**Background**

Butchers and restaurant kitchens that make their own sausage in small batches need a hand-worked vertical sausage stuffer for the worktop. One person fills it with minced meat, slides a casing over the nozzle and turns a handle. It is washed after every batch. We expect to sell 3,000 a year as a mid-priced trade tool: cost matters, but it must outlast a household machine.

**Goals**

- Hold at least 6 litres of meat.
- Stuff at 0.2 MPa in the meat with no more than 100 N at the handle.
- Bring the plunger back over its full travel in 10 turns or fewer.
- For filling, leave the barrel's whole mouth open, with nothing above it. The raised plunger must stay up unattended.
- Let trapped air out by itself, but no meat.
- Leave a clear passage of at least 32 mm through the widest nozzle.
- Let everything that touches meat come off for washing without tools.

**Constraints**

- The base must fit a 350 mm square of worktop. The nozzle, the handle and anything moved aside for filling may overhang it.
- In use, nothing may rise more than 1,400 mm above the worktop.
- One person carries it, so it should weigh no more than 13 kg.
- If the outlet blocks, it must take 0.4 MPa without lasting damage.
- It meets fat, salt, water and detergent daily. Surfaces in the meat's path must suit food and have no open laps.
- The user may clamp the base to the worktop while turning the handle.

---

**What the meat asks of the machine**

1. **Work sets the gearing.** Pushing out 6 litres at 0.2 MPa takes 1,200 J. A 100 N hand on a 170 mm crank gives 2π × 0.17 × 100 = 107 J a turn, or about 80 J if a quarter is lost. That is 15 turns, and the return may take only 10. Even a 250 mm crank, at 118 J a turn, would need 10.2 turns, so I use two speeds.

2. **Bore 137.6 mm, cylinder 460 mm high.** The area is 14,870 mm², and the 455 mm above the floor hold 6.8 litres. Thrust is 3.0 kN in work and 5.9 kN at 0.4 MPa. A 110 mm bore would need 631 mm for 6 litres, and its raised rack would stand about 1,600 mm high. A 180 mm bore would load the frame with 5.1 kN in normal work.

**Keeping the thrust out of the base**

3. **Two uprights, one each side.** A single column behind the cylinder would stand more than 74 mm off the axis to clear the cylinder's lip, carry at least 5.9 kN × 0.074 m = 440 Nm of bending, and block the way back for tipping. Two uprights share the pull, with only about 14 Nm of bending in each. Thrust runs from the floor through wall, pivot brackets, pins and uprights to the gear seat. The base carries weight and the hand's push.

4. **Uprights of 2.5 mm 304 sheet, 162 mm apart.** Their flanges turn outward, so the cylinder swings past flat faces. The pivot bracket runs 0.8 mm from the upright, which keeps the pin's lever short.

5. **A tall spine on each pivot bracket.** The load acts about 9.5 mm outside the cylinder wall: 2.97 kN × 9.5 mm = 28 Nm at 0.4 MPa. The 155 mm spine spreads this from the cast floor up the 1.2 mm wall.

**Two speeds without a gear shift**

6. **Rack and pinion.** A screw of 6 mm lead would need 79 turns for the 473 mm stroke. A 13-tooth pinion of module 1.5 moves the rack 61 mm a turn, so the return takes 7.7 turns.

7. **Move the crank, not the gears.** A second shaft drives a 46-tooth gear on the first through another 13-tooth pinion: 17.3 mm a turn. Both shaft ends are alike, and the crank slips onto either. The price is that the handle turns the other way in slow speed.

8. **Rack of 24 mm bar, hardened 420 stainless.** Its tooth flat keeps it from turning. With the piston down, 483 mm stands below the middle of the lower rack bush. Even a 17.5 mm round bar, which fits inside the toothed section, would buckle only at π² × 200,000 × 4,600 / 483² = 39 kN. Two bushes 100 mm apart take the pinion's sideways push.

9. **A spring brake holds the piston up.** A coil squeezed from 26 to 14 mm presses with about 130 N. Two rubbing faces give 2 × 0.1 × 130 N × 9.5 mm = 0.25 Nm on the slow shaft; the raised piston and rack need about 0.075 Nm, and the crank's weight adds as much when it stands level on the fast shaft. Level on the slow shaft, it overcomes this brake. It adds some 5 N at the handle in fast speed.

**Filling without a lid of gears**

10. **Tip the cylinder, not the gearbox.** A hinged gearbox would put the full thrust through a catch as well as a hinge, and the user would have to swing gears, rack and piston aside for every filling. Here the piston rises 18 mm clear of the rim, and the cylinder tips back on its lower pins.

11. **Stop at 35°.** The middle of a full charge then lies 119 mm behind the axis, inside the rear feet at 127 mm. At 45° it would lie 147 mm back, outside them. Rubber buffers on welded lugs stop the swing.

12. **Spring latch, open pivot slots.** Spring tongues grip the two upper pins and yield to a pull on the rim. The tilted cylinder draws off its lower pins along its axis.

**A meat path that washes clean**

13. **Floor, elbow and threaded spigot are one 304 casting.** Its turned-up rim is butt welded to the wall, so no lap opens to the meat. Ribs stiffen the 5 mm floor.

14. **Piston with silicone lip seal and air valve.** The lip faces the meat, so pressure spreads it. A light spring holds the valve 2 mm open until meat shuts it. The piston unscrews from the rack by hand, and a thumb screw frees the valve.

15. **Nozzle of 38 × 1 mm tube.** A three-lobed nut clamps its flange to the spigot, metal on metal.

**Making 3,000 a year**

- Uprights, covers and brackets: laser cut and, except for the flat lower cover, folded, so no large dies are needed. Bends stay clear of round holes; the latch brackets' open slots cut through the front bend.
- Cut edges: deburred and rounded by about 0.2 mm before welding, on every sheet part that isn't polished.
- Base: pressed from 2 mm sheet with 6 mm corners. Its corner plates are stamped.
- Cylinder wall: rolled, seam welded, lip curled, polished.
- Floor, piston and lock nut: investment cast, with machining stock on threads and sealing faces.
- Gear seat: A356, gravity die cast with 2° draft. Both shaft bores are finished in one set-up.
- Shafts: turned, hobbed, hardened and ground. The tooth roots stand above the journals, so the hob runs out freely.
- Rack: bright bar, ground while still round, then toothed, induction hardened and straightened.
- Shaft bushes: sintered bronze. Grip: moulded bakelite. Feet, buffers and gasket: compression moulded.
- Crank: bent and welded 42CrMo4 with a mild steel collar, hardened, then chrome plated.
- Bought: screws, nuts, rivets, spring pin, thrust washers and wrapped rack bushes. The support pins are M10 socket screws threaded to 2.5 mm from the head, so that their nuts clamp the thin upright.

**Order of assembly**

1. Weld the cylinder, nozzle and crank; rivet in the latch clips.
2. Fit plates and feet to the base, and lugs, buffers and pins to the uprights.
3. Put bushes, rack, gear and shafts into the seat and drive the spring pin. The last bush loads the brake spring.
4. Close the covers. Screw the complete piston to the rack and slide the cylinder over it.
5. Add the uprights, centre the rack in the cylinder, then tighten the seat bolts.
6. Bolt on the base; add nozzle, nut and crank. Run a full stroke at both speeds.

**Check against the brief**

- Charge, 6 litres: met, 6.8.
- Handle force, 100 N: to be tested. 2,974 N × 9.75 mm × 13/46 / 170 mm = 48 N without friction, about 65 N with it.
- Return in 10 turns: met, 7.7.
- Open mouth for filling: met. At 35° its front edge lies about 130 mm behind the gearbox, and the raised piston clears the rim's arc by 12 mm.
- Piston stays up: to be tested; the brake has about 1.7 times the drag needed with the crank level on the fast shaft. **Missed** with it level on the slow shaft: 0.075 × 46/13 + 0.075 = 0.34 Nm against 0.25, so the piston sinks about 4 mm, until the crank hangs. A stronger brake spring must hold more than that.
- Air out, meat in: to be tested.
- Passage, 32 mm: met, 36 mm.
- Washing without tools: met. The valve spring lies on the meat side, so the valve must come apart at every wash.
- Base, 350 mm: met, 300 mm square.
- Height, 1,400 mm: met, 1,266 mm with the rack raised.
- Mass, 13 kg: **missed**, 15.2 kg. Uprights of 2 mm would save only about 0.8 kg and weaken the thrust path. Question to the buyer: may it be carried in two loads, since the cylinder, about 3 kg, draws off without tools? If not, 2.2 kg and the clutch's weight must come out of base, rack and uprights, at a higher price.
- 0.4 MPa: **missed**, as nothing keeps the pressure behind a blocked outlet from going higher. Hoop stress in the wall is 0.4 × 137.6 / 2.4 = 23 MPa; the brackets and pin holes decide, and are to be tested. About 130 N at the slow handle already gives 0.4 MPa, so the user must stop when flow stops. A slipping clutch must go into the crank's socket, set between the 65 N × 0.17 m = 11 Nm of normal work and the 5,948 N × 9.75 mm × 13/46 = 16.4 Nm that give 0.4 MPa without friction; it adds some weight and cost. Its rubbing faces, its spring and a seal to keep fat and water off them have still to be worked out.
- Food and washing: met in the meat's path, which is only stainless steel and silicone, with butt-welded seams; resistance to daily washing elsewhere is to be tested. The gear, brake spring and thrust washers are not stainless, with only blackening and grease against rust, and must become stainless if that fails. The rack runs inside the open cylinder above the piston, so rack, gears and bushes get only food-grade grease. The cylinder's curled lip is open underneath, on the outside, and needs a brush at each wash. Polishing takes the sharpness off cut sheet edges, but of the sheet parts only the cylinder wall and the nozzle are polished, so every other one has its edges deburred and rounded before welding.
- Clamping: needed for hard cranking. 65 N at 854 mm gives 55 Nm, more than the machine's weight can hold.
- Outlasting a household machine: not shown. The buyer must say how many batches it should last, and the teeth, bushes, brake and lip seal must be run for that many.
- Cost: not costed; the price of each machine at 3,000 a year has to be worked out before release.

I have yet to put the clutch, the stronger brake spring and any saving in weight into the model below. I won't release it for production without the clutch and that spring, before it has passed the tests still open above, or at more than 13 kg unless the buyer accepts two loads.

design.py (build123d, millimetres) builds the pieces and their assembly, and ends with product, the parts list, where each made piece names the folder of its shop programs. Part 1 of 2:

FILE: design.py
"""Vertical two-speed sausage stuffer, 7 litres."""
from math import acos, cos, degrees, pi, radians, sin, sqrt, tan

from build123d import *


# Base and feet
BASE, BASE_H, BASE_T, SKIRT, BEVEL = 300, 25, 2, 12, 18
BASE_CORNER = 6  # a pressed corner needs this radius
FOOT_D, FOOT_H, FOOT_AT = 24, 10, 127
FOOT_NECK, FOOT_BARB, CORNER_PLATE = 9, 0.8, 60
DECK = FOOT_H + BASE_H

# Uprights and covers
HALF, DEPTH, TOP, UPRIGHT_T, FLANGE = 81, 114, 776, 2.5, 15
TOE, TOE_W, TOE_BOLT_X, TOE_BOLT_Y = 35, 108, 22, 44
COVER_H, COVER_T, COVER_LIP = 129, 1, 20
COVER_RETURN = 7
COVER_Z = TOP - COVER_H
SCREW_X, SCREW_Y, SCREW_PITCH = 56, 44, 98
M5_CLEAR, M8_CLEAR, M10_CLEAR, PIN_CLEAR = 6, 9, 11, 10.5
PIVOT_Z, LATCH_Z, PIN_HEAD = 165, 572, 16  # the cylinder hangs on the heads of ISO 4762 M10 screws
PIN_SINK = 11.5  # this countersink clears the 11.2 mm fillet under the screw's head

# Gear train: 61 mm a turn on the fast shaft, 17 mm on the slow one
MODULE, PINION, WHEEL, SHIFT, BACKLASH, PRESSURE = 1.5, 13, 46, 0.3, 0.15, 20
PITCH = pi * MODULE
PINION_D = MODULE * (PINION + 2 + 2 * SHIFT)
WHEEL_D = MODULE * (WHEEL + 2 - 2 * SHIFT)
RACK_D, RACK_L, RACK_END, RACK_TOP = 24, 620, 3, 824
RACK_FLAT, RACK_PLAIN, RACK_TAP, RACK_PLAY = 9, 58, 22, 0.15  # this play lets the lowered piston follow the bore by 0.8 each way
FAST_Y, FAST_Z = RACK_FLAT - MODULE + MODULE * (PINION / 2 + SHIFT), 722
CENTRES, SLOW_LEAN = MODULE * (PINION + WHEEL) / 2, 32
SLOW_Y, SLOW_Z = FAST_Y - CENTRES * sin(radians(SLOW_LEAN)), FAST_Z - CENTRES * cos(radians(SLOW_LEAN))
SHAFT_D, SHAFT_END = 16, 112
RUN = 0.09  # pressing closes the bushes by 0.04 of this
SPLINE_D, SPLINE_L, FLUTES, FLUTE_D, FLUTE_AT = 14, 25, 6, 6, 8.7
SPLINE_PLAY, SPLINE_LEAD = 0.15, 1.5  # the lead-in reaches below the flutes' floors
CENTRE_DEPTH = 3.5  # 60 degree centre holes
BUSH_D, BUSH_L, BUSH_TIGHT, END_PLAY = 24, 15, 0.07, 0.5
BUSH_FLANGE, BUSH_FLANGE_T, BUSH_SINK, SPOT_D = 27, 2, 0.5, 27.5  # each bush is pressed home against a spot face
RACK_BUSH_D, RACK_BUSH_L, RACK_BUSH_TIGHT = 27, 15, 0.05  # seats for ISO 3547 wrapped bushes
RACK_PINION_W, SLOW_PINION_W, THRUST_T = 26, 18, 1.5
BRAKE_D, BRAKE_WIRE, BRAKE_FREE, BRAKE_L = 21.5, 2.2, 26, 14  # 130 N drags 0.25 Nm on the slow shaft; the raised piston needs 0.075
GEAR_W, HUB_D, HUB_L, CROSS_PIN = 14, 28, 18, 5  # an ISO 8752 spring pin carries the torque
OUTER_BUSH_X = HALF - BUSH_SINK - BUSH_L
FAST_BUSH_X = -RACK_PINION_W / 2 - THRUST_T - BUSH_L
BRAKE_X = OUTER_BUSH_X - THRUST_T - BRAKE_L
SLOW_PINION_X = BRAKE_X - THRUST_T - SLOW_PINION_W
SLOW_BUSH_X = SLOW_PINION_X - THRUST_T - BUSH_L
OUTER_SPOT_X, FAST_SPOT_X, SLOW_SPOT_X = OUTER_BUSH_X + BUSH_L - BUSH_FLANGE_T, FAST_BUSH_X + BUSH_FLANGE_T, SLOW_BUSH_X + BUSH_L - BUSH_FLANGE_T
GEAR_X = OUTER_BUSH_X - END_PLAY - HUB_L - GEAR_W
CROSS_PIN_X = GEAR_X + GEAR_W + HUB_L / 2

# Gear seat; heights are from the fast shaft
SEAT_BOLT_Y, SEAT_BOLT_Z = -8, (34, -57)
SEAT_BAR, SEAT_WEB, SEAT_BOSS, SEAT_ARCH, SEAT_DRAFT = 17, 14, 35, 51, 2
SEAT_STOCK, SEAT_TAP, SEAT_DRILL = 2.5, 15, 19
SEAT_PAD_Z = COVER_Z - FAST_Z + 0.3  # this pad backs the lower cover where the raised piston meets it

# Cylinder and brackets; the nominal 7 litres are 6.8 to the rim
CYL_D, CYL_H, CYL_T, CYL_Z, LIP, LIP_LEG = 140, 460, 1.2, 140, 5, 2
BORE = CYL_D - 2 * CYL_T
FLOOR_T, FLOOR_R, SEAM_H = 5, 3, 12  # the floor turns up in a round corner to a butt seam with the wall
FLOOR_RIB_Y, FLOOR_RIB_T, FLOOR_RIB_H, FLOOR_RIB_R = (0, 30), 4, 10, 68
BRACKET_Y, BRACKET_H, PIVOT_DROP = 25, 36, 13
BRACKET_X, PIVOT_T, SLOT = HALF - 0.8, 2.5, PIN_HEAD + 0.4
LATCH_T, LATCH_SLOT, LATCH_REAR = 2, PIN_HEAD + 5, 30  # on its arc the pin clears the slot's lower lip by 1.6
SPINE_FRONT, SPINE_REAR, SPINE_TOP, SPINE_RELIEF = -13, 15, 130, 7.5
CLIP_T, CLIP_W, CLIP_ROOT_W, CLIP_BEND, CLIP_ARM, CLIP_NOSE, CLIP_PRELOAD = 0.8, 5.6, 10, 4, 9.5, 3.2, 0.5
RIVET_D, RIVET_L, RIVET_HOLE, RIVET_X = 3.2, 8, 3.3, 71.2  # blind rivets, set from behind the welded cylinder

# Tilt stop; places are from the pivot, across and along the tilted cylinder
TILT, LUG_L, LUG_LEG, LUG_T, LUG_W, LUG_Z = 35, 30, 20, 4, 12, 19
BUFFER_L, BUFFER_W, BUFFER_T, BUFFER_NECK, BUFFER_BARB = 24, 11, 10, 5, 0.7  # a full cylinder let fall gives each buffer 1.5 kN
LUG_Y, BUFFER_AT = SPINE_REAR + PIVOT_T / 2 + BUFFER_T, LUG_L - BUFFER_L / 2

# Outlet; lengths are forward from the cylinder's axis
OUTLET_Z, ELBOW_W, ELBOW_R, ELBOW_T, ELBOW_AT, APRON_FILLET = 104, 54, 32, 2.5, 71, 3
COLLAR_D, COLLAR_START, COLLAR_END, SPIGOT_END = 58, 62.5, 79, 97
THREAD_D, THREAD_P, RELIEF, SPIGOT_NECK, SPIGOT_BORE, SPIGOT_DEPTH = 56, 2, 3, 53, 46, 36  # M56 x 2
NUT_D, NUT_L, NUT_LIP, NUT_HOLE, NUT_RING = 63, 19, 3, 49, 68
LOBE_R, LOBE_TIP, LOBE_ROOT, LOBE_T, NUT_ANGLE = 45, 10, 32, 5, 36
NOZZLE_D, NOZZLE_T, NOZZLE_L, ROOT_L = 38, 1, 174, 7
ROOT_FLANGE, NUT_RELIEF_D = 53, 56.5

# Piston and air valve
PISTON_D, PISTON_T, RIM_H, RIM_BORE, RIBS = BORE - 1, 3, 14, 124, 6
PISTON_HUB, PISTON_H, PISTON_EDGE, STUD_L, STUD_TAP = 30, 28, 2.5, 30, 18
GROOVE_D, GROOVE_Z, GROOVE_W, GASKET_LIP, SQUEEZE, STRETCH = 129, 3.5, 7, 0.5, 0.7, 0.4
VALVE_AT, VALVE_D, VALVE_T, STEM_D, VALVE_LIFT = 40, 22, 2, 7, 2
RECESS_D, VALVE_SEAT, POCKET_D, POCKET_TOP, VALVE_TOP = 25, 4.5, 17, 11, 15
VENT_D, VENT_AT, STEM_TAP, STEM_PLAY = 3, 6.5, 7.5, 0.2
STEM_HEX, STEM_HEX_L = 6, 7  # the hexagon keeps the pin from turning, so its thumb screw is tightened and undone by hand
SPRING_D, SPRING_WIRE, SPRING_FREE, SPRING_L = 9, 0.6, 11, POCKET_TOP - VALVE_SEAT + VALVE_LIFT
STEM_L = VALVE_TOP - VALVE_SEAT + VALVE_LIFT
RACK_Z = RACK_TOP - RACK_L
PISTON_Z = RACK_Z - PISTON_H
LOWEST, HIGHEST = CYL_Z + FLOOR_T - PISTON_Z, COVER_Z - COVER_T - RACK_Z  # 473 mm of stroke
FIRST_GAP = RACK_PLAIN + PITCH + (FAST_Z - RACK_Z - RACK_PLAIN) % PITCH
RACK_GAPS = int((RACK_L - FIRST_GAP) / PITCH) + 1

# Crank
SOCKET_D, SOCKET_L, SOCKET_DEPTH, SOCKET_EDGE = 18, 24, 15, 0.8
SOCKET_MOUTH = 15  # countersunk, to centre itself on either shaft
ROD_D, ROD_BEND_R, ROD_BEND, ROD_OUT, ROD_HANDLE, ROD_THREAD = 10, 15, 84, 48, 104.5, 17
CRANK_R, CRANK_ANGLE = 170, 37
GRIP_L, GRIP_D0, GRIP_D1, GRIP_BEAD, GRIP_BORE = 80, 17.5, 23, 26, 10.3
GRIP_RECESS_D, GRIP_RECESS, GRIP_BAND, GRIP_STEP = 19.5, 5, 11, 0.3
GRIP_STOP_D, GRIP_STOP_L = 13, 2.5
HANDLE_X = ROD_OUT + CRANK_R / tan(radians(ROD_BEND))
BEND_SETBACK = ROD_BEND_R * tan(radians(ROD_BEND / 2))
GRIP_X = SHAFT_END + HANDLE_X + BEND_SETBACK + GRIP_STOP_L

UP = (Align.CENTER, Align.CENTER, Align.MIN)
DOWN = (Align.CENTER, Align.CENTER, Align.MAX)
OUTLET = Plane.XZ.shift_origin((0, 0, OUTLET_Z - CYL_Z))


def turned(points, rounds=None):
    """Solid of revolution about z through (radius, z) points; rounds maps a point's index to its fillet."""
    with BuildPart() as part:
        with BuildSketch(Plane.XZ) as section:
            Polygon(*points, align=None)
            for index, radius in (rounds or {}).items():
                fillet(section.vertices().sort_by_distance(points[index])[0], radius)
        revolve(axis=Axis.Z)
    return part.part


def bent(points, t, inside=1):
    """Section of sheet t thick along a centre line; the inside bend radius is in thicknesses."""
    with BuildSketch() as section:
        with BuildLine(mode=Mode.PRIVATE) as centre:
            Polyline(*points)
        for side in (Side.LEFT, Side.RIGHT):
            make_face(centre.wire().offset_2d(t / 2, Kind.INTERSECTION, side).edges())
        for before, corner in zip(points, points[1:-1]):
            inner, outer = section.vertices().sort_by_distance(corner)[:2].sort_by_distance(before)
            fillet(inner, inside * t)
            fillet(section.vertices().sort_by_distance(outer)[0], (inside + 1) * t)
    return section.sketch


def span(x0, x1, y0, y1):
    """Rectangle between two corners."""
    with BuildSketch() as sketch:
        with Locations(((x0 + x1) / 2, (y0 + y1) / 2)):
            Rectangle(x1 - x0, y1 - y0)
    return sketch.sketch


def spur(teeth, shift):
    """Involute outline with a tooth on +x."""
    pitch_r, angle = MODULE * teeth / 2, radians(PRESSURE)
    base, root, tip = pitch_r * cos(angle), pitch_r + MODULE * (shift - 1.25), pitch_r + MODULE * (shift + 1)
    half = (PITCH / 2 + 2 * shift * MODULE * tan(angle) - BACKLASH) / (2 * pitch_r) + tan(angle) - angle
    radii = [max(base, root) + (tip - max(base, root)) * (k / 5) ** 2 for k in range(6)]

    def flank(r, side):
        roll = acos(min(base / r, 1))
        return Vector(r, 0).rotate(Axis.Z, side * degrees(half - tan(roll) + roll))

    with BuildLine() as tooth:
        for side in (-1, 1):
            Spline([flank(r, side) for r in radii])
            if root < base:
                Line(flank(root, side), flank(base, side))
        RadiusArc(flank(tip, -1), flank(tip, 1), -tip)
        RadiusArc(flank(root, 1), flank(root, -1).rotate(Axis.Z, 360 / teeth), -root)
    with BuildSketch() as outline:
        make_face([edge.rotate(Axis.Z, 360 * k / teeth) for k in range(teeth) for edge in tooth.edges()])
    return outline.sketch


def base_pressing():
    with BuildPart() as base:
        Box(BASE, BASE, BASE_H, align=UP)
        top = base.faces().sort_by(Axis.Z)[-1]
        chamfer(top.edges(), BEVEL, BASE_H - SKIRT, reference=top)
        fillet(base.edges().filter_by_position(Axis.Z, 1, BASE_H), BASE_CORNER)
        offset(amount=-BASE_T, openings=base.faces().sort_by(Axis.Z)[0])
    return base.part


def make_base():
    with BuildPart() as base:
        add(base_pressing())
        with GridLocations(2 * (HALF + TOE_BOLT_X), 2 * TOE_BOLT_Y, 2, 2):
            Hole(M10_CLEAR / 2)
    return base.part


def corner_outline():
    edge = BASE / 2 - BASE_T - FOOT_AT
    nose, tail = edge - BASE_CORNER, edge - CORNER_PLATE
    return [(edge, tail), (edge, nose), (nose, edge), (tail, edge), (tail, edge - 10), (edge - 10, tail)]


def make_corner_plate():
    # Gusset welded into a corner of the skirt to take a foot
    with BuildPart() as plate:
        with BuildSketch() as outline:
            Polygon(*corner_outline(), align=None)
            fillet(outline.vertices(), 1)
            Circle(FOOT_NECK / 2, mode=Mode.SUBTRACT)
        extrude(amount=BASE_T)
    return plate.part


def make_foot():
    neck, top = FOOT_NECK / 2, FOOT_H + BASE_T
    barb = [(neck, FOOT_H), (neck, top), (neck + FOOT_BARB, top), (neck + FOOT_BARB, top + 1), (neck - 1, top + 4), (0, top + 4)]
    hollow = [(0, top + 1.5), (2, top + 1.5), (2, FOOT_H - 2.5), (FOOT_D / 2 - 5, FOOT_H - 2.5), (FOOT_D / 2 - 4.8, 0)]
    return turned([*hollow, (FOOT_D / 2 - 2, 0), (FOOT_D / 2, FOOT_H), *barb], {3: 1, 5: 2})


def make_left_upright():
    t, y, web = UPRIGHT_T, (DEPTH - UPRIGHT_T) / 2, DEPTH - 4 * UPRIGHT_T
    with BuildPart() as upright:
        with BuildSketch(Plane.XY.offset(t)):
            add(bent([(-FLANGE, -y), (-t / 2, -y), (-t / 2, y), (-FLANGE, y)], t))
        extrude(amount=TOP - DECK - t, dir=(0, 0, 1))
        fillet(upright.edges().filter_by(Axis.Y).group_by(Axis.X)[0].group_by(Axis.Z)[-1], 9)
        Box(2 * t, web, 3 * t, align=UP, mode=Mode.SUBTRACT)
        with BuildSketch(Plane.XZ):
            add(bent([(-4 * t, t / 2), (-t / 2, t / 2), (-t / 2, 4 * t)], t))
        extrude(amount=web / 2 - t, both=True)
        with BuildSketch() as toe:  # its corners are welded to the flanges; the beads are not drawn
            add(span(-TOE, -3 * t, -TOE_W / 2, TOE_W / 2))
            fillet(toe.vertices().group_by(Axis.X)[0], 8)
            with Locations((-TOE_BOLT_X, -TOE_BOLT_Y), (-TOE_BOLT_X, TOE_BOLT_Y)):
                Circle(M10_CLEAR / 2, mode=Mode.SUBTRACT)
        extrude(amount=t)
        with BuildSketch(Plane.YZ):
            with Locations([(SEAT_BOLT_Y, FAST_Z + z - DECK) for z in SEAT_BOLT_Z]):
                Circle(M8_CLEAR / 2)
            with Locations((0, COVER_Z + COVER_H / 2 - DECK)), GridLocations(2 * SCREW_Y, SCREW_PITCH, 2, 2):
                Circle(M5_CLEAR / 2)
        extrude(amount=-t, mode=Mode.SUBTRACT)
        with Locations(Plane.YZ), Locations((0, PIVOT_Z - DECK), (0, LATCH_Z - DECK)):
            CounterSinkHole(PIN_CLEAR / 2, PIN_SINK / 2, t, 90)
    return upright.part


def make_right_upright():
    with BuildPart() as upright:
        add(make_left_upright().mirror(Plane.YZ))
        with BuildSketch(Plane.YZ):
            with Locations((FAST_Y, FAST_Z - DECK)):
                Circle(SHAFT_D / 2 + 2)
            with Locations((SLOW_Y, SLOW_Z - DECK)):
                Circle(SPLINE_D / 2 + 2)
        extrude(amount=UPRIGHT_T, mode=Mode.SUBTRACT)
    return upright.part


def make_stop_lug():
    # A slice of angle that stands on the upright; its short leg is the gusset
    with BuildPart() as lug:
        with BuildSketch(Plane.YZ):
            add([span(0, LUG_T, 0, LUG_L), span(0, LUG_LEG, 0, LUG_T)])
        extrude(amount=LUG_W / 2, both=True)
        with Locations(Plane.XZ), Locations((0, BUFFER_AT)):
            Hole(BUFFER_NECK / 2)
    return lug.part


def make_stop_buffer():
    # A pad whose barbed stem buttons into the lug
    neck, barb = BUFFER_NECK / 2, BUFFER_NECK / 2 + BUFFER_BARB
    with BuildPart() as buffer:
        with BuildSketch():
            RectangleRounded(BUFFER_W, BUFFER_L, 2)
        extrude(amount=-BUFFER_T)
        add(turned([(0, 0), (neck, 0), (neck, LUG_T), (barb, LUG_T), (barb, LUG_T + 1), (neck - 1, LUG_T + 4), (0, LUG_T + 4)]))
    return buffer.part


def cover_panel(*over):
    """A panel with screw lips at its sides and foot; its section goes on through the points given."""
    t = COVER_T
    x, y, lip = HALF - t / 2, (t - DEPTH) / 2, COVER_LIP - DEPTH / 2
    with BuildPart() as cover:
        with BuildSketch(Plane.XY.offset(4 * t)):  # side lips
            add(bent([(x, lip), (x, y), (x - 2 * t, y)], t))
            mirror(about=Plane.YZ)
        extrude(amount=COVER_H - COVER_RETURN - 5 * t, dir=(0, 0, 1))
        with BuildSketch(Plane.YZ):
            add(bent([(lip, t / 2), (y, t / 2), *over], t))
        extrude(amount=HALF - 2 * t, both=True)
        with Locations((-SCREW_X, -SCREW_Y, t), (SCREW_X, -SCREW_Y, t)):
            Hole(M5_CLEAR / 2, t)
        with Locations(Plane.YZ), Locations((-SCREW_Y, COVER_H / 2)), GridLocations(0, SCREW_PITCH, 1, 2):
            Hole(M5_CLEAR / 2)
    return cover.part


def make_gear_cover():
    y, top = (DEPTH - COVER_T) / 2, COVER_H - COVER_T / 2
    with BuildPart() as cover:
        add(cover_panel((-y, top), (y, top), (y, COVER_H - COVER_RETURN)))
        with Locations((0, 0, COVER_H)):
            Box(2 * HALF - 0.4, DEPTH - 6 * COVER_T, COVER_T, align=DOWN)
            Hole(RACK_D / 2 + 1)
    return cover.part


def make_back_cover():
    # The brake cannot close so deep a U, so the back is a panel of its own
    return cover_panel(((COVER_T - DEPTH) / 2, COVER_H - COVER_RETURN - 0.5))


def make_lower_cover():
    with BuildPart() as cover:
        with BuildSketch():
            RectangleRounded(2 * HALF - 1, DEPTH - 2 * COVER_T, 2)
            Circle(RACK_D / 2 + 1, mode=Mode.SUBTRACT)
            with GridLocations(2 * SCREW_X, 2 * SCREW_Y, 2, 2):
                Circle(M5_CLEAR / 2, mode=Mode.SUBTRACT)
        extrude(amount=-COVER_T)
    return cover.part


def seat_casting():
    # Two bars, two webs and a lug, parted in the plane of the bolts
    end, (upper, lower) = HALF + SEAT_STOCK, SEAT_BOLT_Z
    slow_z, right, lug = SLOW_Z - FAST_Z, OUTER_BUSH_X + 1, SLOW_BUSH_X + 1
    front, rear, guide = SLOW_Y - SEAT_BOSS / 2, SLOW_Y + SEAT_BOSS / 2, RACK_BUSH_D / 2 + 7
    with BuildPart() as outline:
        with BuildSketch():
            Polygon((-end - 1, SEAT_BOLT_Y - SEAT_BAR / 2), (0, front), (end + 1, front), (end + 1, rear), (lug + SEAT_WEB, rear), (10, guide), (-30, guide),
                    (-end - 1, SEAT_BOLT_Y + SEAT_BAR / 2), align=None)
        extrude(amount=COVER_H, both=True)
        with BuildSketch(Plane.YZ) as boss:
            Polygon((rear, -19), (FAST_Y + SEAT_BOSS / 2, -16), (FAST_Y + SEAT_BOSS / 2, 16), (rear, 19), align=None)
            fillet(boss.vertices().group_by(Axis.X)[-1], 15)
        extrude(amount=end + 1, both=True)
    with BuildPart() as seat:
        with BuildSketch(Plane.XZ.offset(-SEAT_BOLT_Y)) as frame:
            with Locations((0, upper), (0, lower)):
                Rectangle(2 * end, SEAT_BAR)
            add(span(FAST_SPOT_X - SEAT_STOCK, FAST_BUSH_X + SEAT_WEB, lower, upper))
            add(span(lug, lug + SEAT_WEB, lower, slow_z + SEAT_BOSS / 2))
            add(span(right, end, lower, upper))
            add(span(lug, right, upper, SEAT_ARCH))
            add(span(-guide, guide, SEAT_PAD_Z - SEAT_STOCK, lower))
            add(span(lug + SEAT_WEB, GEAR_X + GEAR_W + 3, slow_z - SPOT_D / 2 - 3.5, WHEEL_D / 2 + 2), mode=Mode.SUBTRACT)
            add(span(lug + SEAT_WEB, right, slow_z - BUSH_D / 2 - 1, 0), mode=Mode.SUBTRACT)
            fillet(frame.vertices(), 2)
        extrude(amount=45, both=True, taper=SEAT_DRAFT)
        add(outline.part, mode=Mode.INTERSECT)
    return seat.part


def make_gear_seat():
    with BuildPart() as seat:
        add(seat_casting())
        with Locations((0, 0, SEAT_PAD_Z)):
            Box(2 * HALF, DEPTH, 2 * COVER_H, align=UP, mode=Mode.INTERSECT)
        Hole(RACK_BUSH_D / 2)
        with Locations(Plane.YZ.offset(HALF)):
            with Locations((FAST_Y, 0)):
                Hole(BUSH_D / 2)
            with Locations((SLOW_Y, SLOW_Z - FAST_Z)):
                Hole(BUSH_D / 2, HALF - SLOW_BUSH_X + 5)
        fast, slow = (FAST_Y, 0), (SLOW_Y, SLOW_Z - FAST_Z)
        for x, centre, way in ((OUTER_SPOT_X, fast, UP), (OUTER_SPOT_X, slow, UP), (SLOW_SPOT_X, slow, UP), (FAST_SPOT_X, fast, DOWN)):
            with Locations(Plane.YZ.offset(x)), Locations(centre):
                Cylinder(SPOT_D / 2, 2 * SEAT_STOCK, align=way, mode=Mode.SUBTRACT)
        with Locations(Plane.YZ.offset(HALF), Plane.YZ.offset(-HALF)), Locations([(SEAT_BOLT_Y, z) for z in SEAT_BOLT_Z]):
            Hole(4, SEAT_TAP)  # M8
            Hole(3.4, SEAT_DRILL)
    return seat.part

def make_shaft_bush():
    # The flange's outer face is on z = 0
    r0, r1, r2, c = SHAFT_D / 2, (BUSH_D + BUSH_TIGHT) / 2, BUSH_FLANGE / 2, 0.5
    return turned([(r0 + c, 0), (r2, 0), (r2, BUSH_FLANGE_T), (r1, BUSH_FLANGE_T), (r1, BUSH_L - c), (r1 - c, BUSH_L), (r0 + c, BUSH_L), (r0, BUSH_L - c), (r0, c)])

def shaft_profile(start, teeth_from, teeth_to, journal_end, stock=0):
    """(radius, z) along a pinion shaft; z is the distance from the rack's axis."""
    journal, tip, drive = (SHAFT_D - RUN) / 2 + stock, PINION_D / 2, SPLINE_D / 2 - SPLINE_PLAY
    return [(journal - 1, start), (journal, start + 1), (journal, teeth_from), (tip, teeth_from), (tip, teeth_to), (journal, teeth_to),
            (journal, journal_end - 1), (drive, journal_end), (drive, SHAFT_END - SPLINE_LEAD), (drive - SPLINE_LEAD, SHAFT_END)]


FAST_SHAFT = (FAST_BUSH_X, -RACK_PINION_W / 2, RACK_PINION_W / 2, HALF + 4)
SLOW_SHAFT = (SLOW_BUSH_X, SLOW_PINION_X, SLOW_PINION_X + SLOW_PINION_W, HALF)


def pinion_shaft(start, teeth_from, teeth_to, journal_end):
    r, deep = CENTRE_DEPTH * tan(radians(30)), CENTRE_DEPTH
    with BuildPart() as shaft:
        add(turned([(0, start + deep), (r, start), *shaft_profile(start, teeth_from, teeth_to, journal_end), (r, SHAFT_END), (0, SHAFT_END - deep)]))
        with Locations((0, 0, teeth_from)):
            Cylinder(PINION_D, teeth_to - teeth_from, align=UP, mode=Mode.SUBTRACT)
        with BuildSketch(Plane.XY.offset(teeth_from)):
            add(spur(PINION, SHIFT))
        extrude(amount=teeth_to - teeth_from)
        with Locations((0, 0, SHAFT_END)), PolarLocations(FLUTE_AT - SPLINE_PLAY, FLUTES):
            Hole(FLUTE_D / 2, SPLINE_L)
    return shaft.part


def make_fast_shaft():
    with BuildPart() as shaft:
        add(pinion_shaft(*FAST_SHAFT))
        with Locations(Plane.YZ), Locations((0, CROSS_PIN_X)):
            Hole(CROSS_PIN / 2)
    return shaft.part


def make_slow_shaft():
    return pinion_shaft(*SLOW_SHAFT)


def make_brake_spring():
    return ring(BRAKE_D, BRAKE_D - 2 * BRAKE_WIRE, BRAKE_L)


def make_gear():
    with BuildPart() as gear:
        with BuildSketch():
            add(spur(WHEEL, -SHIFT))
        extrude(amount=GEAR_W)
        Cylinder(HUB_D / 2, GEAR_W + HUB_L, align=UP)
        Hole(SHAFT_D / 2)
        with Locations(Plane.YZ), Locations((0, CROSS_PIN_X - GEAR_X)):
            Hole(CROSS_PIN / 2)
    return gear.part


def make_rack():
    r, slope = (RACK_D - RACK_PLAY) / 2, tan(radians(PRESSURE))
    mouth = PITCH / 4 + MODULE * slope
    root, floor = mouth - 2.25 * MODULE * slope, RACK_FLAT - 2.25 * MODULE
    gap = [(RACK_FLAT, -mouth), (floor, -root), (floor, root), (RACK_FLAT, mouth)]
    teeth = [(y, FIRST_GAP + k * PITCH + z) for k in range(RACK_GAPS) for y, z in gap]
    with BuildPart() as rack:
        add(turned([(0, 0), (r - 1, 0), (r, 1), (r, RACK_L), (0, RACK_L)], {3: RACK_END}))
        Hole(5, RACK_TAP)  # M10
        Hole(4.25, RACK_TAP + 4)
        with BuildSketch(Plane.YZ):
            Polygon((RACK_D, RACK_PLAIN), (RACK_D, RACK_L), (RACK_FLAT, RACK_L), *teeth[::-1], (RACK_FLAT, RACK_PLAIN), align=None)
        extrude(amount=RACK_D, both=True, mode=Mode.SUBTRACT)
    return rack.part


def make_cylinder_wall():
    straight = CYL_H - SEAM_H - LIP / 2
    with BuildPart() as wall:
        add(ring(CYL_D, BORE, straight))
        with BuildSketch(Plane.XZ), Locations(((BORE + LIP) / 2, straight)):  # the curled lip
            Circle(LIP / 2)
            Circle(LIP / 2 - CYL_T, mode=Mode.SUBTRACT)
            Rectangle(LIP, LIP, align=(Align.CENTER, Align.MAX), mode=Mode.SUBTRACT)
            with Locations((LIP / 2, 0)):
                Rectangle(CYL_T, LIP_LEG, align=Align.MAX)
        revolve(axis=Axis.Z)
    return wall.part


def scoop(inset, top):
    """The elbow's body: a U section swept through a quarter turn below the floor."""
    level = OUTLET_Z + ELBOW_R - CYL_Z
    with BuildPart() as body:
        with BuildSketch(Plane.XY.offset(level)) as section:
            with Locations((0, -ELBOW_AT)):
                SlotCenterToCenter(2 * ELBOW_R, ELBOW_W - 2 * inset, rotation=90)
            split(bisect_by=Plane.XZ.offset(ELBOW_AT), keep=Keep.BOTTOM)
        revolve(axis=Axis((0, -ELBOW_AT, level), (-1, 0, 0)), revolution_arc=90)
        extrude(section.sketch, top - level)
    return body.part


def floor_body(spigot):
    """The floor and its elbow as a solid, with a spigot of the given (radius, length) outline."""
    with BuildPart() as ribs:  # they keep the floor flat between the pivots
        with Locations([(0, y) for y in FLOOR_RIB_Y]):
            Box(CYL_D, FLOOR_RIB_T, CYL_H)
        add(turned([(0, 0), (FLOOR_RIB_R, 0), (FLOOR_RIB_R - FLOOR_RIB_H, -FLOOR_RIB_H), (0, -FLOOR_RIB_H)], {2: FLOOR_RIB_H}), mode=Mode.INTERSECT)
        fillet(ribs.edges().filter_by(Plane.XZ).filter_by_position(Axis.Z, -CYL_H, -1), 1)
    with BuildPart() as body:
        Cylinder(CYL_D, SEAM_H, align=UP)
        add(scoop(0, FLOOR_T))
        fillet(body.edges(Select.NEW).sort_by(Axis.Y)[1:], APRON_FILLET)
        Cylinder(CYL_D / 2, CYL_H, mode=Mode.INTERSECT)
        add(ribs.part)
        fillet(body.edges(Select.LAST).group_by(Axis.Z)[-1], 1)
        with Locations(OUTLET):
            add(turned([(0, COLLAR_START), (COLLAR_D / 2, COLLAR_START), *spigot, (0, spigot[-1][1])]))
        fillet(body.edges(Select.NEW), 0.6)
    return body.part


def floor_room(stock=0):
    """The meat's room in floor and elbow; its round corners wash clean."""
    r = BORE / 2 - stock
    with BuildPart() as room:
        add(scoop(ELBOW_T, SEAM_H))
        Cylinder(CYL_D / 2 - ELBOW_T, CYL_H, mode=Mode.INTERSECT)
        fillet(room.faces().sort_by(Axis.Y)[0].edges().sort_by(Axis.Z)[:-1], FLOOR_R)
        add(turned([(0, FLOOR_T), (r, FLOOR_T), (r, CYL_H), (0, CYL_H)], {1: FLOOR_R}))
    return room.part


def make_cylinder_floor():
    # Floor, apron and elbow are one casting, so no lap opens to the meat
    r, neck = THREAD_D / 2, SPIGOT_NECK / 2
    with BuildPart() as floor:
        add(floor_body([(COLLAR_D / 2, COLLAR_END), (neck, COLLAR_END), (neck, COLLAR_END + RELIEF), (r, COLLAR_END + RELIEF),
                        (r, SPIGOT_END - r + neck), (neck, SPIGOT_END)]))
        add(floor_room(), mode=Mode.SUBTRACT)
        with Locations(OUTLET.offset(SPIGOT_END)):
            Hole(SPIGOT_BORE / 2, SPIGOT_DEPTH)
    return floor.part


def bracket(t, front, rear, bottom, top):
    """Channel whose legs stand on the cylinder; the origin is on the cylinder's axis, level with the pin."""
    heels = [(sqrt((CYL_D / 2) ** 2 - (abs(y) - t / 2) ** 2), y) for y in (front, rear)]
    with BuildPart() as channel:
        with BuildSketch(Plane.XY.offset(bottom)):
            add(bent([heels[0], (BRACKET_X - t / 2, front), (BRACKET_X - t / 2, rear), heels[1]], t))
        extrude(amount=top - bottom, dir=(0, 0, 1))
    return channel.part


def make_right_pivot_bracket():
    t, shoulder, foot = PIVOT_T, BRACKET_H - PIVOT_DROP, CYL_Z - PIVOT_Z
    with BuildPart() as pivot:
        add(bracket(t, SPINE_FRONT, SPINE_REAR, foot, SPINE_TOP))  # the spine spreads the thrust's moment from the stiff floor up the thin wall
        extrude(Plane.YZ * span(-BRACKET_Y, 0, foot, shoulder), HALF, mode=Mode.SUBTRACT)
        add(split(bracket(t, -BRACKET_Y, BRACKET_Y, -PIVOT_DROP, shoulder), Plane.XZ, mode=Mode.PRIVATE))
        with BuildSketch(Plane.YZ):  # the slot is open below, so that the tilted cylinder draws out along its axis
            with Locations((0, -SLOT)):
                SlotCenterToCenter(2 * SLOT, SLOT, rotation=90)
            with Locations((SPINE_FRONT, shoulder + SPINE_RELIEF / 2)):
                SlotCenterToCenter(3 * t, SPINE_RELIEF)
        extrude(amount=HALF, mode=Mode.SUBTRACT)
    return pivot.part


def make_left_pivot_bracket():
    return make_right_pivot_bracket().mirror(Plane.YZ)


def make_latch_bracket():
    with BuildPart() as latch:
        add(bracket(LATCH_T, -BRACKET_Y, LATCH_REAR, -BRACKET_H / 2, BRACKET_H / 2))
        with BuildSketch(Plane.YZ) as slot:  # its end stops the cylinder upright
            add(span(-2 * BRACKET_Y, PIN_HEAD / 2, -LATCH_SLOT / 2, LATCH_SLOT / 2))
            fillet(slot.vertices(), 6)
        extrude(amount=HALF, mode=Mode.SUBTRACT)
        with Locations(Plane.XZ.offset(-LATCH_REAR)), Locations((RIVET_X, 0)):
            Hole(RIVET_HOLE / 2, LATCH_T)
    return latch.part


def make_latch_clip():
    # Two spring tongues close behind the pin's head; their 45 degree flanks are drawn into it
    t, outer = CLIP_T, BRACKET_X - 2 * LATCH_T
    back, flank = LATCH_REAR - (LATCH_T + t) / 2, sqrt(2) * ((PIN_HEAD + t) / 2 - CLIP_PRELOAD)
    tongue = [(back, CLIP_ARM), (CLIP_ARM - flank, CLIP_ARM), (CLIP_NOSE - flank, CLIP_NOSE), (2 * CLIP_NOSE - CLIP_ARM - flank, CLIP_ARM)]
    with BuildPart() as clip:
        with BuildSketch(Plane.YZ.offset(outer)):
            add(bent([*tongue[::-1], *((y, -z) for y, z in tongue)], t, CLIP_BEND))
        extrude(amount=CLIP_ROOT_W, dir=(-1, 0, 0))
        with BuildSketch():
            Polygon((0, -back), (outer - CLIP_W, -back), (outer - CLIP_W, PIN_HEAD / 2 + 4), (outer - CLIP_ROOT_W, back - 4), align=None)
        extrude(amount=BRACKET_H, both=True, mode=Mode.SUBTRACT)
        with Locations(Plane.XZ.offset(-back)), Locations((RIVET_X, 0)):
            Hole(RIVET_HOLE / 2, t)
    return clip.part


def nut_body(stock=0):
    """The lock nut's outside; its face is on z = 0 and its thread opens toward -z."""
    with BuildPart() as nut:
        with BuildSketch() as star:
            Circle(NUT_RING / 2)
            with PolarLocations(0, 3):
                Polygon((NUT_RING / 2 - 6, -LOBE_ROOT / 2), (LOBE_R, -LOBE_TIP / 2), (LOBE_R, LOBE_TIP / 2), (NUT_RING / 2 - 6, LOBE_ROOT / 2), align=None)
            fillet([v for v in star.vertices() if v.center().length < LOBE_R - 1], 10)
            fillet([v for v in star.vertices() if v.center().length > LOBE_R], 2)
        extrude(amount=-LOBE_T)
        fillet(nut.edges().filter_by(Plane.XY), 1)
        Cylinder(NUT_D / 2, NUT_L + stock, align=DOWN)
        fillet([e for e in nut.edges(Select.LAST) if e.is_closed and e.center().Z > -NUT_L + 1], 0.8)
    return nut.part


def make_lock_nut():
    with BuildPart() as nut:
        add(nut_body())
        r, relief = THREAD_D / 2, NUT_RELIEF_D / 2
        add(turned([(0, 0), (NUT_HOLE / 2, 0), (NUT_HOLE / 2, -NUT_LIP), (relief, -NUT_LIP), (relief, -NUT_LIP - RELIEF), (r, -NUT_LIP - RELIEF),
                    (r, -NUT_L), (0, -NUT_L)]), mode=Mode.SUBTRACT)
    return nut.part


ROOT_LINE = [(0, ROOT_L - NOZZLE_T / 2), (NOZZLE_D / 2 + 1.5, ROOT_L - NOZZLE_T / 2), (NUT_HOLE / 2 - 1.7, NOZZLE_T / 2), (ROOT_FLANGE / 2, NOZZLE_T / 2)]


def root_pressing():
    with BuildPart() as cone:
        with BuildSketch(Plane.XZ):
            add(bent(ROOT_LINE, NOZZLE_T, 2))
        revolve(axis=Axis.Z)
    return cone.part


def make_nozzle_root():
    with BuildPart() as root:
        add(root_pressing())
        Hole(NOZZLE_D / 2 - NOZZLE_T)
    return root.part


def ring(outer, inner, length):
    with BuildPart() as part:
        Cylinder(outer / 2, length, align=UP)
        Hole(inner / 2)
    return part.part


def make_nozzle_tube():
    return ring(NOZZLE_D, NOZZLE_D - 2 * NOZZLE_T, NOZZLE_L)


def piston_casting(stock=0):
    # Ribbed dish with a hub and a valve boss
    r, hub, top = PISTON_D / 2 + stock, PISTON_HUB / 2, PISTON_H + stock
    with BuildPart() as bays:
        with BuildSketch(Plane.XY.offset(PISTON_T)) as outline:
            Circle(RIM_BORE / 2)
            Circle(hub, mode=Mode.SUBTRACT)
            with PolarLocations(0, RIBS // 2):
                Rectangle(PISTON_T, PISTON_D, mode=Mode.SUBTRACT)
            fillet(outline.vertices(), 3)
        extrude(amount=PISTON_H)
        fillet(bays.edges().group_by(Axis.Z)[0], 1)
    with BuildPart() as piston:
        add(turned([(0, -stock), (r, -stock), (r, RIM_H), (RIM_BORE / 2 - 4, RIM_H), (hub, PISTON_H - 4), (hub, top), (0, top)]))
        add(bays.part, mode=Mode.SUBTRACT)
        with Locations((VALVE_AT, 0)):
            add(turned([(0, 1), (RECESS_D / 2 + PISTON_T, 1), (RECESS_D / 2 + PISTON_T, VALVE_SEAT + 1), (POCKET_D / 2 + PISTON_T, VALVE_SEAT + 5),
                        (POCKET_D / 2 + PISTON_T, VALVE_TOP), (0, VALVE_TOP)]))
        fillet(piston.edges(Select.NEW), 1)
    return piston.part


def make_piston():
    with BuildPart() as piston:
        add(piston_casting())
        fillet(piston.faces().sort_by(Axis.Z)[0].edges(), PISTON_EDGE)  # it leads into the cylinder and clears the floor's corner
        with Locations((0, 0, GROOVE_Z)):
            add(ring(CYL_D, GROOVE_D, GROOVE_W), mode=Mode.SUBTRACT)
        with Locations((0, 0, PISTON_H)):
            Hole(5, STUD_TAP)  # M10, blind: the stud is locked in the piston, which is screwed onto the rack by hand
            Hole(4.25, STUD_TAP + 3)
        with Locations((VALVE_AT, 0)):
            Hole(RECESS_D / 2, VALVE_SEAT)
            Hole(POCKET_D / 2, POCKET_TOP)
            with PolarLocations(VENT_AT, 2, 90):
                Hole(VENT_D / 2)
        with BuildSketch(), Locations((VALVE_AT, 0)):
            RegularPolygon(STEM_HEX / 2, 6, major_radius=False)
        extrude(amount=VALVE_TOP, mode=Mode.SUBTRACT)
    return piston.part


def make_gasket():
    # Lip seal, squeezed 20%; the lip faces the meat, and it is drawn into the bore and the groove's floor
    root, rim, lip = GROOVE_D / 2 - STRETCH, PISTON_D / 2, BORE / 2 + SQUEEZE
    return turned([(root, 0), (root + 1.5, 0), (root + 1.8, 4.5), (root + 2.8, 4.5), (rim - 0.2, GASKET_LIP), (lip, GASKET_LIP), (lip, GASKET_LIP + 1),
                   (rim - 0.2, GROOVE_W), (root, GROOVE_W)])


def make_valve_pin():
    # The origin is on the head's sealing face
    with BuildPart() as pin:
        Cylinder(VALVE_D / 2, VALVE_T, align=DOWN)
        Cylinder((STEM_D - STEM_PLAY) / 2, STEM_L, align=UP)
        with BuildSketch(Plane.XY.offset(STEM_L)):
            Circle(STEM_D)
            RegularPolygon((STEM_HEX - STEM_PLAY) / 2, 6, major_radius=False, mode=Mode.SUBTRACT)
        extrude(amount=-STEM_HEX_L, mode=Mode.SUBTRACT)
        with Locations((0, 0, STEM_L)):
            Hole(2, STEM_TAP)  # M4
            Hole(1.65, STEM_TAP + 2)
    return pin.part


def make_valve_spring():
    return ring(SPRING_D, SPRING_D - 2 * SPRING_WIRE, SPRING_L)


def socket_bore():
    with BuildSketch() as bore:
        Circle(SPLINE_D / 2)
        with PolarLocations(FLUTE_AT, FLUTES):
            Circle(FLUTE_D / 2, mode=Mode.SUBTRACT)
    return bore.sketch


def make_crank_socket():
    with BuildPart() as socket:
        Cylinder(SOCKET_D / 2, SOCKET_L, align=UP)
        chamfer(socket.edges().filter_by(GeomType.CIRCLE), SOCKET_EDGE)
        with Locations(Plane.YX):
            CounterSinkHole(ROD_D / 2, SOCKET_MOUTH / 2, counter_sink_angle=90)
        extrude(socket_bore(), SOCKET_DEPTH, mode=Mode.SUBTRACT)
    return socket.part


def make_crank_rod():
    with BuildPart() as rod:
        with BuildLine(Plane.XZ):
            FilletPolyline((0, 0), (ROD_OUT, 0), (HANDLE_X, -CRANK_R), (HANDLE_X + ROD_HANDLE, -CRANK_R), radius=ROD_BEND_R)
        with BuildSketch(Plane.YZ):
            Circle(ROD_D / 2)
        sweep()
    return rod.part


def make_grip_collar():
    return ring(GRIP_STOP_D, ROD_D, GRIP_STOP_L)


def grip_body():
    with BuildPart() as grip:
        add(turned([(0, 0), (GRIP_D0 / 2, 0), (GRIP_D1 / 2 - GRIP_STEP, GRIP_L - GRIP_BAND), (GRIP_D1 / 2, GRIP_L - GRIP_BAND), (GRIP_D1 / 2 + 0.1, GRIP_L - 8),
                    (GRIP_BEAD / 2, GRIP_L - 5), (GRIP_BEAD / 2, GRIP_L), (0, GRIP_L)], {1: 2, 4: 3, 5: 3, 6: 2.5}))
        with Locations((0, 0, GRIP_L)):
            Hole(GRIP_RECESS_D / 2, GRIP_RECESS)
    return grip.part


def make_grip():
    with BuildPart() as grip:
        add(grip_body())
        Hole(GRIP_BORE / 2)
    return grip.part


def hexagon(flats, height):
    r = flats / 2
    with BuildPart() as part:
        with BuildSketch():
            RegularPolygon(r, 6, major_radius=False)
        extrude(amount=height)
        add(turned([(0, 0), (r, 0), (1.2 * r, 0.16 * r), (1.2 * r, height - 0.16 * r), (r, height), (0, height)]), mode=Mode.INTERSECT)
    return part.part


def shank(d, length):
    return turned([(0, 0), (d / 2, 0), (d / 2, 0.6 - length), (d / 2 - 0.6, -length), (0, -length)])


def hex_bolt(d, length, flats, height):
    with BuildPart() as bolt:
        add([hexagon(flats, height), shank(d, length)])
    return bolt.part


def hex_nut(d, flats, height):
    with BuildPart() as nut:
        add(hexagon(flats, height))
        Hole(d / 2)
    return nut.part


def insert_nut_m10():
    with BuildPart() as nut:
        add([hexagon(16, 8.4), turned([(0, 8.4), (7.5, 8.4), (7.5, 11.4), (0, 11.4)], {2: 1.1})])
        Hole(5)
    return nut.part


def dome_nut_m10():
    with BuildPart() as nut:
        add([hexagon(16, 8), turned([(0, 8), (7, 8), (7, 16), (0, 16)], {2: 6.8})])
        Hole(5, 11)
    return nut.part


def weld_nut_m5():
    with BuildPart() as nut:
        Box(9, 9, 4.2, align=UP)
        Hole(2.5)
    return nut.part


def wrapped_bush(outer, inner, length):
    with BuildPart() as bush:
        Cylinder(outer / 2, length, align=UP)
        chamfer(bush.edges().filter_by(GeomType.CIRCLE), 0.5)
        Hole(inner / 2)
    return bush.part


def blind_rivet(d, length, grip):
    r, bulb, tail = d / 2, 0.75 * d, 1.5 - length
    return turned([(0, 0), (0.3 * d, 0), (0.3 * d, 1), (d, 1), (d, 0), (r, 0), (r, -grip), (bulb, -grip), (bulb, -grip - 1), (r, -grip - 2), (r, tail), (0, tail)], {3: 0.9})


def cap_screw_m10(length):
    with BuildPart() as screw:
        add([turned([(0, 0), (PIN_HEAD / 2, 0), (PIN_HEAD / 2, 9), (PIN_HEAD / 2 - 0.9, 10), (0, 10)]), shank(10, length)])
        with BuildSketch(Plane.XY.offset(10)):
            RegularPolygon(4, 6, major_radius=False)
        extrude(amount=-5.5, mode=Mode.SUBTRACT)
    return screw.part


def pan_screw(d, length, head, height, point):
    with BuildPart() as screw:
        add(turned([(0, height), (head / 2, height), (head / 2, 0), (d / 2, 0), (d / 2, point - length), ((d - point) / 2, -length), (0, -length)], {1: height * 0.6}))
        with Locations((0, 0, height)):
            Box(head / 2, d / 5, height / 2, align=DOWN, mode=Mode.SUBTRACT)
            Box(d / 5, head / 2, height / 2, align=DOWN, mode=Mode.SUBTRACT)
    return screw.part


def thumb_screw_m4(length):
    # The head's knurl is not drawn
    with BuildPart() as screw:
        add([turned([(0, 0), (4, 0), (4, 6), (8, 6), (8, 9.5), (0, 9.5)], {2: 0.5, 3: 0.4, 4: 0.4}), shank(4, length)])
    return screw.part


def along_x(x, y, z, turn=0):
    """Places a piece with its z along +x."""
    return Pos(x, y, z) * Plane.YZ.location * Rot(Z=turn)


def outward(side, x, y, z):
    """Places a piece on the right (1) or left (-1) upright with its z pointing out."""
    return Location((side * x, y, z), (0, 90 * side, 0))


def copies(name, *numbers):
    return [f"{name}-{n}" for n in numbers]


if __name__ == "__main__":
    corner_plate, foot, shaft_bush = make_corner_plate(), make_foot(), make_shaft_bush()
    latch_bracket, latch_clip = make_latch_bracket(), make_latch_clip()
    clip_rivet, stop_lug, stop_buffer = blind_rivet(RIVET_D, RIVET_L, LATCH_T + CLIP_T), make_stop_lug(), make_stop_buffer()

    rack_bush, thrust_washer = wrapped_bush(RACK_BUSH_D + RACK_BUSH_TIGHT, RACK_D, RACK_BUSH_L), ring(22, 16.1, THRUST_T)
    cover_screw, weld_nut = pan_screw(5, 8, 9.5, 3.7, 0.6), weld_nut_m5()
    seat_bolt, seat_washer = hex_bolt(8, 16, 13, 5.3), ring(16, 8.4, 1.6)
    foot_bolt, foot_washer, nut = hex_bolt(10, 20, 16, 6.4), ring(20, 10.5, 2), hex_nut(10, 16, 8.4)
    support_pin, thin_nut, dome_nut = cap_screw_m10(16), hex_nut(10, 16, 5), dome_nut_m10()

    outside, flip, forward = HALF + UPRIGHT_T, Rot(X=180), Pos(Z=OUTLET_Z) * Plane.XZ.location
    corners = [Rot(Z=90 * k) * Pos(FOOT_AT, FOOT_AT) for k in range(4)]
    toes = [Pos(side * (HALF + TOE_BOLT_X), y, DECK) for side in (1, -1) for y in (-TOE_BOLT_Y, TOE_BOLT_Y)]
    seats = [outward(side, outside, SEAT_BOLT_Y, FAST_Z + z) for side in (1, -1) for z in SEAT_BOLT_Z]
    pins = [outward(side, outside, 0, z) for side in (1, -1) for z in (PIVOT_Z, LATCH_Z)]
    screws = [outward(side, outside, y, COVER_Z + (COVER_H + z) / 2) for side in (1, -1) for y in (-SCREW_Y, SCREW_Y) for z in (-SCREW_PITCH, SCREW_PITCH)]
    screws_below = [Pos(x, y, COVER_Z - COVER_T) * flip for x in (-SCREW_X, SCREW_X) for y in (-SCREW_Y, SCREW_Y)]
    latches = [Location((0, 0, LATCH_Z), (0, turn, 0)) for turn in (0, 180)]
    lugs = [Pos(Z=PIVOT_Z) * Rot(X=-TILT) * Pos(side * (HALF - LUG_W / 2), LUG_Y, LUG_Z) for side in (1, -1)]
    valve = Pos(VALVE_AT, 0, PISTON_Z)
    crank = Location((0, FAST_Y, FAST_Z), (CRANK_ANGLE, 0, 0))
    handle = crank * along_x(GRIP_X, 0, -CRANK_R)
    slow_turn = 270 - SLOW_LEAN + (90 - SLOW_LEAN) * WHEEL / PINION

    assembly = Compound(children=[
        Pos(Z=FOOT_H) * make_base(),  # Base-1
        *[place * Pos(Z=FOOT_H) * corner_plate for place in corners],  # Corner plate
        *[place * foot for place in corners],  # Foot
        Pos(HALF, 0, DECK) * make_right_upright(),  # Right upright-1
        Pos(-HALF, 0, DECK) * make_left_upright(),  # Left upright-1
        *[place * Pos(Z=z) * foot_washer for z in (UPRIGHT_T, -BASE_T - 2) for place in toes],  # Foot washer
        *[place * Pos(Z=UPRIGHT_T + 2) * foot_bolt for place in toes],  # Foot bolt
        *[place * Pos(Z=-BASE_T - 2) * flip * nut for place in toes],  # Foot nut
        *[place * seat_washer for place in seats],  # Seat washer
        *[place * Pos(Z=1.6) * seat_bolt for place in seats],  # Seat bolt
        *[place * Pos(Z=-UPRIGHT_T) * flip * support_pin for place in pins],  # Support pin
        *[place * Rot(Z=30) * thin_nut for place in pins],  # Pin nut
        *[place * Pos(Z=5) * dome_nut for place in pins],  # Dome nut
        *[place * stop_lug for place in lugs],  # Stop lug
        *[place * Location((0, 0, BUFFER_AT), (-90, 0, 0)) * stop_buffer for place in lugs],  # Stop buffer
        Pos(Z=COVER_Z) * make_gear_cover(),  # Gear cover-1
        Location((0, 0, COVER_Z), 180) * make_back_cover(),  # Back cover-1
        Pos(Z=COVER_Z) * make_lower_cover(),  # Lower cover-1
        *[place * cover_screw for place in screws + screws_below],  # Cover screw
        *[place * Pos(Z=-UPRIGHT_T - COVER_T) * flip * weld_nut for place in screws],  # Weld nut
        *[place * Pos(Z=-2 * COVER_T) * flip * weld_nut for place in screws_below],  # Weld nut
        Pos(Z=FAST_Z) * make_gear_seat(),  # Gear seat-1
        *[Pos(Z=FAST_Z + z) * rack_bush for z in (SEAT_BOLT_Z[0] - RACK_BUSH_L / 2, SEAT_PAD_Z + 1)],  # Rack bush
        along_x(FAST_BUSH_X, FAST_Y, FAST_Z) * shaft_bush,  # Shaft bush-1
        along_x(OUTER_BUSH_X + BUSH_L, FAST_Y, FAST_Z) * flip * shaft_bush,  # Shaft bush-2
        along_x(SLOW_BUSH_X + BUSH_L, SLOW_Y, SLOW_Z) * flip * shaft_bush,  # Shaft bush-3
        along_x(OUTER_BUSH_X + BUSH_L, SLOW_Y, SLOW_Z) * flip * shaft_bush,  # Shaft bush-4
        along_x(0, FAST_Y, FAST_Z, 180) * make_fast_shaft(),  # Fast shaft-1
        along_x(GEAR_X, FAST_Y, FAST_Z, 180) * make_gear(),  # Gear-1
        Location((CROSS_PIN_X, FAST_Y + HUB_D / 2, FAST_Z), (90, 0, 0)) * ring(CROSS_PIN, CROSS_PIN - 2, HUB_D),  # Spring pin-1
        along_x(0, SLOW_Y, SLOW_Z, slow_turn) * make_slow_shaft(),  # Slow shaft-1
        along_x(FAST_BUSH_X + BUSH_L, FAST_Y, FAST_Z) * thrust_washer,  # Thrust washer-1
        along_x(SLOW_PINION_X - THRUST_T, SLOW_Y, SLOW_Z) * thrust_washer,  # Thrust washer-2
        along_x(BRAKE_X - THRUST_T, SLOW_Y, SLOW_Z) * thrust_washer,  # Thrust washer-3
        along_x(BRAKE_X, SLOW_Y, SLOW_Z) * make_brake_spring(),  # Brake spring-1
        along_x(BRAKE_X + BRAKE_L, SLOW_Y, SLOW_Z) * thrust_washer,  # Thrust washer-4
        Pos(Z=RACK_Z) * make_rack(),  # Rack-1
        Pos(Z=PISTON_Z) * make_piston(),  # Piston-1
        Pos(Z=RACK_Z - STUD_L / 2) * flip * shank(10, STUD_L),  # Piston stud, thread lock-1
        Pos(Z=PISTON_Z + GROOVE_Z) * make_gasket(),  # Gasket-1
        valve * Pos(Z=VALVE_SEAT - VALVE_LIFT) * make_valve_pin(),  # Valve pin-1
        valve * Pos(Z=VALVE_SEAT - VALVE_LIFT) * make_valve_spring(),  # Valve spring-1
        valve * Pos(Z=VALVE_TOP) * thumb_screw_m4(6),  # Valve screw-1
        Pos(Z=CYL_Z + SEAM_H) * make_cylinder_wall(),  # Cylinder wall-1
        Pos(Z=CYL_Z) * make_cylinder_floor(),  # Cylinder floor-1
        Pos(Z=PIVOT_Z) * make_right_pivot_bracket(),  # Right pivot bracket-1
        Pos(Z=PIVOT_Z) * make_left_pivot_bracket(),  # Left pivot bracket-1
        *[place * latch_bracket for place in latches],  # Latch bracket
        *[place * latch_clip for place in latches],  # Latch clip
        *[place * Location((RIVET_X, LATCH_REAR + LATCH_T / 2, 0), (-90, 0, 0)) * clip_rivet for place in latches],  # Clip rivet
        forward * Pos(Z=SPIGOT_END) * make_nozzle_root(),  # Nozzle root-1
        forward * Pos(Z=SPIGOT_END + ROOT_L) * make_nozzle_tube(),  # Nozzle tube-1
        forward * Pos(Z=SPIGOT_END + NOZZLE_T + NUT_LIP) * Rot(Z=NUT_ANGLE) * make_lock_nut(),  # Lock nut-1
        along_x(SHAFT_END - SOCKET_DEPTH, FAST_Y, FAST_Z) * make_crank_socket(),  # Crank socket-1
        crank * Pos(X=SHAFT_END) * make_crank_rod(),  # Crank rod-1
        handle * flip * make_grip_collar(),  # Grip collar-1
        handle * make_grip(),  # Grip-1
        handle * Pos(Z=GRIP_L - GRIP_RECESS + END_PLAY) * insert_nut_m10(),  # Grip nut-1
    ])

    def made(name, material="stainless steel 304", finish="stainless steel", **more):
        return {name: {"folder": name.lower().replace(" ", "_"), "material": material, "finish": finish, **more}}

    def bought(name, what, material="stainless steel 304", finish="stainless steel", **more):
        return {name: {"bought": what, "material": material, "finish": finish, **more}}

    def put(names, way, travel):
        return {"put": [names] if isinstance(names, str) else names, "from": way, "travel": travel}

    right, left, rear, front, above, below = [1, 0, 0], [-1, 0, 0], [0, 1, 0], [0, -1, 0], [0, 0, 1], [0, 0, -1]
    rise = PINION * PITCH / 360  # mm of piston for each degree of the fast shaft
    wound_down, wound_up = LOWEST / rise, HIGHEST / rise
    thrust = 3000  # newtons on the piston at the working pressure of 2 bar
    brackets = ["Right pivot bracket-1", "Latch bracket-1", "Left pivot bracket-1", "Latch bracket-2"]
    clips, rivets, stud = copies("Latch clip", 1, 2), copies("Clip rivet", 1, 2), "Piston stud, thread lock-1"
    weld_nuts = {"Gear cover": copies("Weld nut", 1, 2, 5, 6, 9, 11), "Back cover": copies("Weld nut", 3, 4, 7, 8, 10, 12)}
    product = {
        "name": "Vertical sausage stuffer, 7 litres",
        "yearly": 3000,
        "pieces": {
            **made("Base"), **made("Corner plate"), **made("Foot", "rubber NBR", "black rubber"),
            **made("Right upright"), **made("Left upright"), **made("Gear cover"), **made("Back cover"), **made("Lower cover"),
            **made("Stop lug"), **made("Stop buffer", "rubber NBR", "black rubber"),
            **made("Gear seat", "aluminium A356", "aluminium"), **made("Shaft bush", "sintered bronze", "bronze"),
            **made("Fast shaft", "stainless steel 420"), **made("Slow shaft", "stainless steel 420"), **made("Rack", "stainless steel 420"),
            **made("Gear", "alloy steel 42CrMo4", "blackened steel"), **made("Brake spring", "spring steel", "blackened steel"),
            **made("Piston"), **made("Gasket", "silicone", "white plastic"), **made("Valve pin"), **made("Valve spring"),
            **made("Cylinder wall", finish="polished stainless steel"),
            **made("Cylinder floor", finish="polished stainless steel",
                   threads=[{"male": True, "d": THREAD_D, "pitch": THREAD_P, "from": OUTLET.offset(SPIGOT_END).origin, "to": OUTLET.offset(COLLAR_END + RELIEF).origin}]),
            **made("Lock nut", "stainless steel 316", "polished stainless steel",
                   threads=[{"male": False, "d": THREAD_D, "pitch": THREAD_P, "from": [0, 0, -NUT_L], "to": [0, 0, -NUT_LIP - RELIEF]}]),
            **made("Right pivot bracket"), **made("Left pivot bracket"), **made("Latch bracket"), **made("Latch clip", "stainless spring steel 301", flexible=True),
            **made("Nozzle root", finish="polished stainless steel"), **made("Nozzle tube", finish="polished stainless steel"),
            **made("Crank socket", "alloy steel 42CrMo4", "chrome"), **made("Grip collar", "mild steel S235", "chrome"), **made("Grip", "bakelite", "black plastic"),
            **made("Crank rod", "alloy steel 42CrMo4", "chrome",
                   threads=[{"male": True, "d": ROD_D, "pitch": 1.5, "from": [HANDLE_X + ROD_HANDLE, 0, -CRANK_R], "to": [HANDLE_X + ROD_HANDLE - ROD_THREAD, 0, -CRANK_R]}]),

            **bought("Seat bolt", "ISO4017 M8x16"), **bought("Seat washer", "ISO7089 M8"),
